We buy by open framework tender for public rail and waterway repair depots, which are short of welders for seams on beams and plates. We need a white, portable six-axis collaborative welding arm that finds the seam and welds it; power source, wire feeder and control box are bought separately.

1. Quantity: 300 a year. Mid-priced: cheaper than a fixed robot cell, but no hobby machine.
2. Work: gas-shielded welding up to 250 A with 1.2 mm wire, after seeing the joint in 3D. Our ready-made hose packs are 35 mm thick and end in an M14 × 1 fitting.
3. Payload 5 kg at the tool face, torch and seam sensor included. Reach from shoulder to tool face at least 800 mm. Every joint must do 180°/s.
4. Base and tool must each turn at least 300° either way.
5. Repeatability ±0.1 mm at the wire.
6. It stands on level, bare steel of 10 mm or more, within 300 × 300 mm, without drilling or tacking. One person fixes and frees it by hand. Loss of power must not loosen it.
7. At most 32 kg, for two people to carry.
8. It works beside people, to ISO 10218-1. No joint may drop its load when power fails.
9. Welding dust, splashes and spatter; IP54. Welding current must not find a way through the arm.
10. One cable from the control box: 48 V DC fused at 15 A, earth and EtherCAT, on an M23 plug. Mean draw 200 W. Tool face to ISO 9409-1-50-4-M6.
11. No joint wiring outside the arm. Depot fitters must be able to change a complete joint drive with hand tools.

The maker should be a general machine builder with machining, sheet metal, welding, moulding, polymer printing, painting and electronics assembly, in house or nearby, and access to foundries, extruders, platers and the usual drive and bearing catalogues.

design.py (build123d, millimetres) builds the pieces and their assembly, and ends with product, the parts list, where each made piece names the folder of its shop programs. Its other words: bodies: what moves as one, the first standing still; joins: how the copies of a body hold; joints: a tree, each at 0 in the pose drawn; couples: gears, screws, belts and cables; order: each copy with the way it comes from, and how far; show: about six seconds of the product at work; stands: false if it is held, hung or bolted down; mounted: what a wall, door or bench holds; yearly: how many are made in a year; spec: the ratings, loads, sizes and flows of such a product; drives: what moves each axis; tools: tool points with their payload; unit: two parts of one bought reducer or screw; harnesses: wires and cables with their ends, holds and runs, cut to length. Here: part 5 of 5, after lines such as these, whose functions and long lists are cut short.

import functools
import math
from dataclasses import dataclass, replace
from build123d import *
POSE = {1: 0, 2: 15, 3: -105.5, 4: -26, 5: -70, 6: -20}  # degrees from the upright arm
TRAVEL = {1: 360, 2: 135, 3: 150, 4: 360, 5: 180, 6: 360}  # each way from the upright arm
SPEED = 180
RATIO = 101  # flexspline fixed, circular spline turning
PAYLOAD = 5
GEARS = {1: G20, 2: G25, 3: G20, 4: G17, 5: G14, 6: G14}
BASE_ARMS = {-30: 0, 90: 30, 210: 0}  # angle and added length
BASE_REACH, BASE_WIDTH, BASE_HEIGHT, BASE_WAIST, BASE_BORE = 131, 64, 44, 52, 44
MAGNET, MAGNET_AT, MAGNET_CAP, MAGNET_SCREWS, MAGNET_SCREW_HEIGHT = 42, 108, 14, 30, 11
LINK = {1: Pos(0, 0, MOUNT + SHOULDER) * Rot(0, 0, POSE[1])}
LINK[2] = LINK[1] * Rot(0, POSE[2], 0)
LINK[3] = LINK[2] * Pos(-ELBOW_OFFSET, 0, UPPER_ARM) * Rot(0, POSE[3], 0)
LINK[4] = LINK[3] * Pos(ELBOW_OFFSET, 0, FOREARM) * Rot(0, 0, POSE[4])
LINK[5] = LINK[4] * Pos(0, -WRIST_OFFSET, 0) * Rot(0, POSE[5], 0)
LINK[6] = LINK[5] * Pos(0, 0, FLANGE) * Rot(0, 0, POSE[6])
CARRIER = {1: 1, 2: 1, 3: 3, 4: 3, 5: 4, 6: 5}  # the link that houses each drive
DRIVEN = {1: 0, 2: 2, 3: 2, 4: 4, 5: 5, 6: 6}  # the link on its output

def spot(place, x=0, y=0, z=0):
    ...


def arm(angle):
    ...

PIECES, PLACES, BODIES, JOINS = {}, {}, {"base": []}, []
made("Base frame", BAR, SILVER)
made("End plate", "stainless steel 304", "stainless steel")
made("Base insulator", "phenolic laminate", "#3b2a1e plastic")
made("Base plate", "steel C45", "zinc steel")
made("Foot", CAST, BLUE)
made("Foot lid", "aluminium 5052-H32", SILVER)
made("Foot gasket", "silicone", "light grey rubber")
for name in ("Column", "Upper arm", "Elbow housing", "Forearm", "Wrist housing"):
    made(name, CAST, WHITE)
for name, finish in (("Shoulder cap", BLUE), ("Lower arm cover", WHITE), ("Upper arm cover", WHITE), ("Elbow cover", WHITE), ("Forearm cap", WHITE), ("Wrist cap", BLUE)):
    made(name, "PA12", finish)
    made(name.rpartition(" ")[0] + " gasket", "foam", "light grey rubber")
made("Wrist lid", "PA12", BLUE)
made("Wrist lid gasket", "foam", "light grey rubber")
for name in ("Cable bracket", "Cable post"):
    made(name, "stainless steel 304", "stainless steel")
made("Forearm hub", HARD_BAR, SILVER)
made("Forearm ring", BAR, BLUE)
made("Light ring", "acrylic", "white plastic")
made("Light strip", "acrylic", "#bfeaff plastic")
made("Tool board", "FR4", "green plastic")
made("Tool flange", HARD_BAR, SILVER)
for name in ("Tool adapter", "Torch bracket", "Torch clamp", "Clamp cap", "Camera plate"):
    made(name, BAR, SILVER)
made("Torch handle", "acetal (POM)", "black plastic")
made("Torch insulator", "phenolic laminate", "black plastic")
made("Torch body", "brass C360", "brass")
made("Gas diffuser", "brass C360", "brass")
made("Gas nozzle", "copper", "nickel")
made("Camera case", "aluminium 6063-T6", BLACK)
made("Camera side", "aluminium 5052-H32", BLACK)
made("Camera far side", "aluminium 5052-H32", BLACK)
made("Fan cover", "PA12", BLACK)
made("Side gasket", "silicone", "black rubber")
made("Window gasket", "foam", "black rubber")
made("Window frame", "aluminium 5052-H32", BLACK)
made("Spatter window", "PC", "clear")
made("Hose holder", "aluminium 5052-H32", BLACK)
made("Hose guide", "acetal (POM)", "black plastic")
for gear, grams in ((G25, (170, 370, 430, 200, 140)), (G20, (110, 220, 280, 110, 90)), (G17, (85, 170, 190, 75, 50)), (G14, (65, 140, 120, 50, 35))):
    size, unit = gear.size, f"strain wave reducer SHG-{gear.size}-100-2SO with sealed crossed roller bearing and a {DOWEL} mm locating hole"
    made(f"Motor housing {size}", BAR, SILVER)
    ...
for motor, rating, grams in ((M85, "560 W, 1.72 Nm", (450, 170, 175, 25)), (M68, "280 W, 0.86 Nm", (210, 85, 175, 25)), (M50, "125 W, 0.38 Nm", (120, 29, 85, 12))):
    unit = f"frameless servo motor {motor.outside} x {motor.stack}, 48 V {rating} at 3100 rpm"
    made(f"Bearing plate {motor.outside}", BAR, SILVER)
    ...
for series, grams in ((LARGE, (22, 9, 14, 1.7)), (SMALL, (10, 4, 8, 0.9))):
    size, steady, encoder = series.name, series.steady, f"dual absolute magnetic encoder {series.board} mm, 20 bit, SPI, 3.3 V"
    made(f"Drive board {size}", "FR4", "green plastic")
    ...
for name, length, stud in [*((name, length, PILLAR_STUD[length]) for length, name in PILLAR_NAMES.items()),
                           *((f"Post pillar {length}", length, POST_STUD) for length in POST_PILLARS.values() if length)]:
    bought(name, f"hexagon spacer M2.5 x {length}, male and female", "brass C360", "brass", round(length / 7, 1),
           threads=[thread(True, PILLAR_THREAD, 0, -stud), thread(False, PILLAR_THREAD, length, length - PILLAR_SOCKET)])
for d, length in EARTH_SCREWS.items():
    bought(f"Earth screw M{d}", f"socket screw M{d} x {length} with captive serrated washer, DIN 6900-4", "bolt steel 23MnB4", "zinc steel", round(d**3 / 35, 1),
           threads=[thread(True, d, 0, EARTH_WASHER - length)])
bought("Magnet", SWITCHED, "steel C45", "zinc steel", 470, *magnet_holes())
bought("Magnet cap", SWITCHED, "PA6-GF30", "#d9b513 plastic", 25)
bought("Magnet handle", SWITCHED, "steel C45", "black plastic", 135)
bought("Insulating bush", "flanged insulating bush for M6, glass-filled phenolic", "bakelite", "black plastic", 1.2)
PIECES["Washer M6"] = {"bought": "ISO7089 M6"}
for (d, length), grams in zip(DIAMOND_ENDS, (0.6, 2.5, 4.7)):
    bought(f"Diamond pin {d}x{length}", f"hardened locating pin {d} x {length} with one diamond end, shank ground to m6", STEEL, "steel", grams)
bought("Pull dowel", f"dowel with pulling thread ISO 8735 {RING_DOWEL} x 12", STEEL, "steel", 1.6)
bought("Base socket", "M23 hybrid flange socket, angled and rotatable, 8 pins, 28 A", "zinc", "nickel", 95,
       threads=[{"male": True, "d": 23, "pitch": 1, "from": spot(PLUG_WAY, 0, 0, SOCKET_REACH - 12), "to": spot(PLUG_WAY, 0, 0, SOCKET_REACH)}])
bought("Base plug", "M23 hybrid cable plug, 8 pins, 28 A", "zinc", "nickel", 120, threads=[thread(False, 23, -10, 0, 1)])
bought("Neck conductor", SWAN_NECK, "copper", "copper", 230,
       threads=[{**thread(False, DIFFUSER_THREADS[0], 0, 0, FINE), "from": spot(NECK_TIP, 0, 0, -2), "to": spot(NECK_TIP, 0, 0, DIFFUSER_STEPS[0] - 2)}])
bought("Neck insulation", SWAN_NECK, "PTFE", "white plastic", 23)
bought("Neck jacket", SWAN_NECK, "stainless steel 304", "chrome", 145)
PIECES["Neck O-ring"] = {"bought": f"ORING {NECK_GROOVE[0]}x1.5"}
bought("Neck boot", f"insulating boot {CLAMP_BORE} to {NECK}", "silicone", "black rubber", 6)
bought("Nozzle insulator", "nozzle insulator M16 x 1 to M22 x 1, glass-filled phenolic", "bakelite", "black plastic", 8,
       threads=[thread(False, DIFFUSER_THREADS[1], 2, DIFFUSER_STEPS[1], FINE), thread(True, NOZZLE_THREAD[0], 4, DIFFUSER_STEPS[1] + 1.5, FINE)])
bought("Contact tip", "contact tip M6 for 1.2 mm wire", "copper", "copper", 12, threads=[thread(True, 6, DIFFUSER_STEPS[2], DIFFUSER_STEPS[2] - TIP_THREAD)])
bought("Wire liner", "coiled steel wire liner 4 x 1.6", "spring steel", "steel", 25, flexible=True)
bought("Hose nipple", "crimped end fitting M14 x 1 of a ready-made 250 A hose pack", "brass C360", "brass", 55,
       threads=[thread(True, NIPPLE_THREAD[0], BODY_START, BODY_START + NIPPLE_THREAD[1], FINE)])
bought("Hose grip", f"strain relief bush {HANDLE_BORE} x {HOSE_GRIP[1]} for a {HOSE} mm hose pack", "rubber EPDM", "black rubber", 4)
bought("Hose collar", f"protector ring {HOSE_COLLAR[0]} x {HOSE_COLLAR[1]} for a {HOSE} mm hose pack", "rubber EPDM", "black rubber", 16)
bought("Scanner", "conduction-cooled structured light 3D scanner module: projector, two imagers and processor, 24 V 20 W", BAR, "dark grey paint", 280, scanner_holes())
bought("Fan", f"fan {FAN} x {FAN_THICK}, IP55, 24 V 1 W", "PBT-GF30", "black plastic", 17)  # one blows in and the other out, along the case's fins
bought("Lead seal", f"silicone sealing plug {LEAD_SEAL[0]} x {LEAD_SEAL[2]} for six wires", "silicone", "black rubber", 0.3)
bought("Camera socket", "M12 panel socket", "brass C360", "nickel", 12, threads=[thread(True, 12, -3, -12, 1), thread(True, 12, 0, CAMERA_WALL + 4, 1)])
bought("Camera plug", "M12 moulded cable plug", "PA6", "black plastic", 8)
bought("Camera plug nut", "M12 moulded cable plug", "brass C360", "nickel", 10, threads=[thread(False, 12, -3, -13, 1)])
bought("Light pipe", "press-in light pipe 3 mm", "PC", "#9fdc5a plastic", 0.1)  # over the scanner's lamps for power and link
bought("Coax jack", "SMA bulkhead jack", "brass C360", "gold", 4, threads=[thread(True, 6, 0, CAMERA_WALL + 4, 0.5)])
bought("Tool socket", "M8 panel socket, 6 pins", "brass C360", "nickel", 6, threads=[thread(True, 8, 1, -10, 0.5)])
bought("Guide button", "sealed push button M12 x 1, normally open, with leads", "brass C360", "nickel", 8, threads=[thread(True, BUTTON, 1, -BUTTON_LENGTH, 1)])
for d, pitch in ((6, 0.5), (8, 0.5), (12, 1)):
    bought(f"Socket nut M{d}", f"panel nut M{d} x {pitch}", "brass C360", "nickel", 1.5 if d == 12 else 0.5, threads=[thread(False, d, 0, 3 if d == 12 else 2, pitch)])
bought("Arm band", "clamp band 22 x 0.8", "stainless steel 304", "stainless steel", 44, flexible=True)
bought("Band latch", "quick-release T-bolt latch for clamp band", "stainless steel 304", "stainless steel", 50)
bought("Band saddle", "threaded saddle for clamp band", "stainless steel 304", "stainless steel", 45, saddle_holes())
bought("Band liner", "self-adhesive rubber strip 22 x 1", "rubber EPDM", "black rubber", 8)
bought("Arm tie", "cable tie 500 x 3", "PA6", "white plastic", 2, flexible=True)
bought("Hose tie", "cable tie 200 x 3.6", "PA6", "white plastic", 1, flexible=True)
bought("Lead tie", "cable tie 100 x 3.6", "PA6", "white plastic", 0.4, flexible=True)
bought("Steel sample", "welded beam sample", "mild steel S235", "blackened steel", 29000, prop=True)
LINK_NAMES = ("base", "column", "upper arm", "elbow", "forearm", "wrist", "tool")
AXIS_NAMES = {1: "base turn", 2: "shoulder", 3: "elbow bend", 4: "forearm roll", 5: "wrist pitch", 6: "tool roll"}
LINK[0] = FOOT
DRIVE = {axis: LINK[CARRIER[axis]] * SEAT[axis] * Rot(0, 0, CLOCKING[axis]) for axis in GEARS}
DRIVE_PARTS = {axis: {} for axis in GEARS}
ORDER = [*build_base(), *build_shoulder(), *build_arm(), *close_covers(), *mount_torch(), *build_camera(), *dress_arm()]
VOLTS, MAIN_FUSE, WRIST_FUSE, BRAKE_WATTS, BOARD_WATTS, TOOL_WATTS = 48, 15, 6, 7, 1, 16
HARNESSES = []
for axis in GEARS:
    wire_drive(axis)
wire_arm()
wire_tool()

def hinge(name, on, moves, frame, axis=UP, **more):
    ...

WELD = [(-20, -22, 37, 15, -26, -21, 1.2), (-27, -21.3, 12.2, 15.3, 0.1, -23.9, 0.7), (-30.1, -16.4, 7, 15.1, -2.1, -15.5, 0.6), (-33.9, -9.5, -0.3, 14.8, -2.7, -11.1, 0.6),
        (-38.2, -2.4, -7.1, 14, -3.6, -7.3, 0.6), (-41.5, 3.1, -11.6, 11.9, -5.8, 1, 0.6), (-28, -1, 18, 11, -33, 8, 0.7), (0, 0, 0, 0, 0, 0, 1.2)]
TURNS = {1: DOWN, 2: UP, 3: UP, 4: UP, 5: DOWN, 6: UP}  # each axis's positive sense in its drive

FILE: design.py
product = {
    "name": "Collaborative welding arm",
    "yearly": 300,
    "pieces": PIECES,
    "bodies": BODIES,
    "joins": JOINS,
    "joints": [
        # Within these limits the control box also keeps the tool and the links from meeting, and forearm and tool roll together within 360 degrees
        *(hinge(name, LINK_NAMES[axis - 1], LINK_NAMES[axis], DRIVE[axis] * Pos(0, 0, GEARS[axis].skirt - 5), TURNS[axis], range=[side * TRAVEL[axis] - POSE[axis] for side in (-1, 1)])
          for axis, name in AXIS_NAMES.items()),
        *(hinge(f"motor {axis}", LINK_NAMES[CARRIER[axis]], f"rotor {axis}", DRIVE[axis], TURNS[axis]) for axis in GEARS),
        *(hinge(f"magnet {k}", "base", f"handle {k}", arm(angle) * Pos(MAGNET_AT, 0, BASE_HEIGHT), holds_by=[f"Magnet handle-{k}", f"Magnet cap-{k}"]) for k, angle in enumerate(BASE_ARMS, 1)),
    ],
    "couples": [{"follows": f"motor {axis}", "drive": AXIS_NAMES[axis], "ratio": RATIO if DRIVEN[axis] == axis else -RATIO, "unit": True,
                 "between": parts["Wave generator"] + parts["Circular spline" if DRIVEN[axis] == axis else "Flexspline"]} for axis, parts in DRIVE_PARTS.items()],
    "drives": [{"joint": AXIS_NAMES[axis], "by": parts["Stator"] + parts["Rotor"], "rated": GEARS[axis].rated, "peak": GEARS[axis].peak, "speed": SPEED, "brake": True}
               for axis, parts in DRIVE_PARTS.items()],
    "tools": [{"on": "Tool flange-1", "at": spot(LINK[6]), "payload_kg": PAYLOAD}],
    "harnesses": HARNESSES,
    "order": ORDER,
    "show": [{"move": {f"magnet {k}": 180 for k in (1, 2, 3)}, "seconds": 0.6},
             *({"move": dict(zip(AXIS_NAMES.values(), angles)), "seconds": seconds, "steady": 2 <= k <= 5} for k, (*angles, seconds) in enumerate(WELD))],
    "stands": False,
    "mounted": ["Magnet-1", "Magnet-2", "Magnet-3", "Steel sample-1"],
    "spec": {"grams": 25500, "volts": VOLTS, "watts": 200, "mates": [["Tool flange-1", "PCD 50"]]},
}
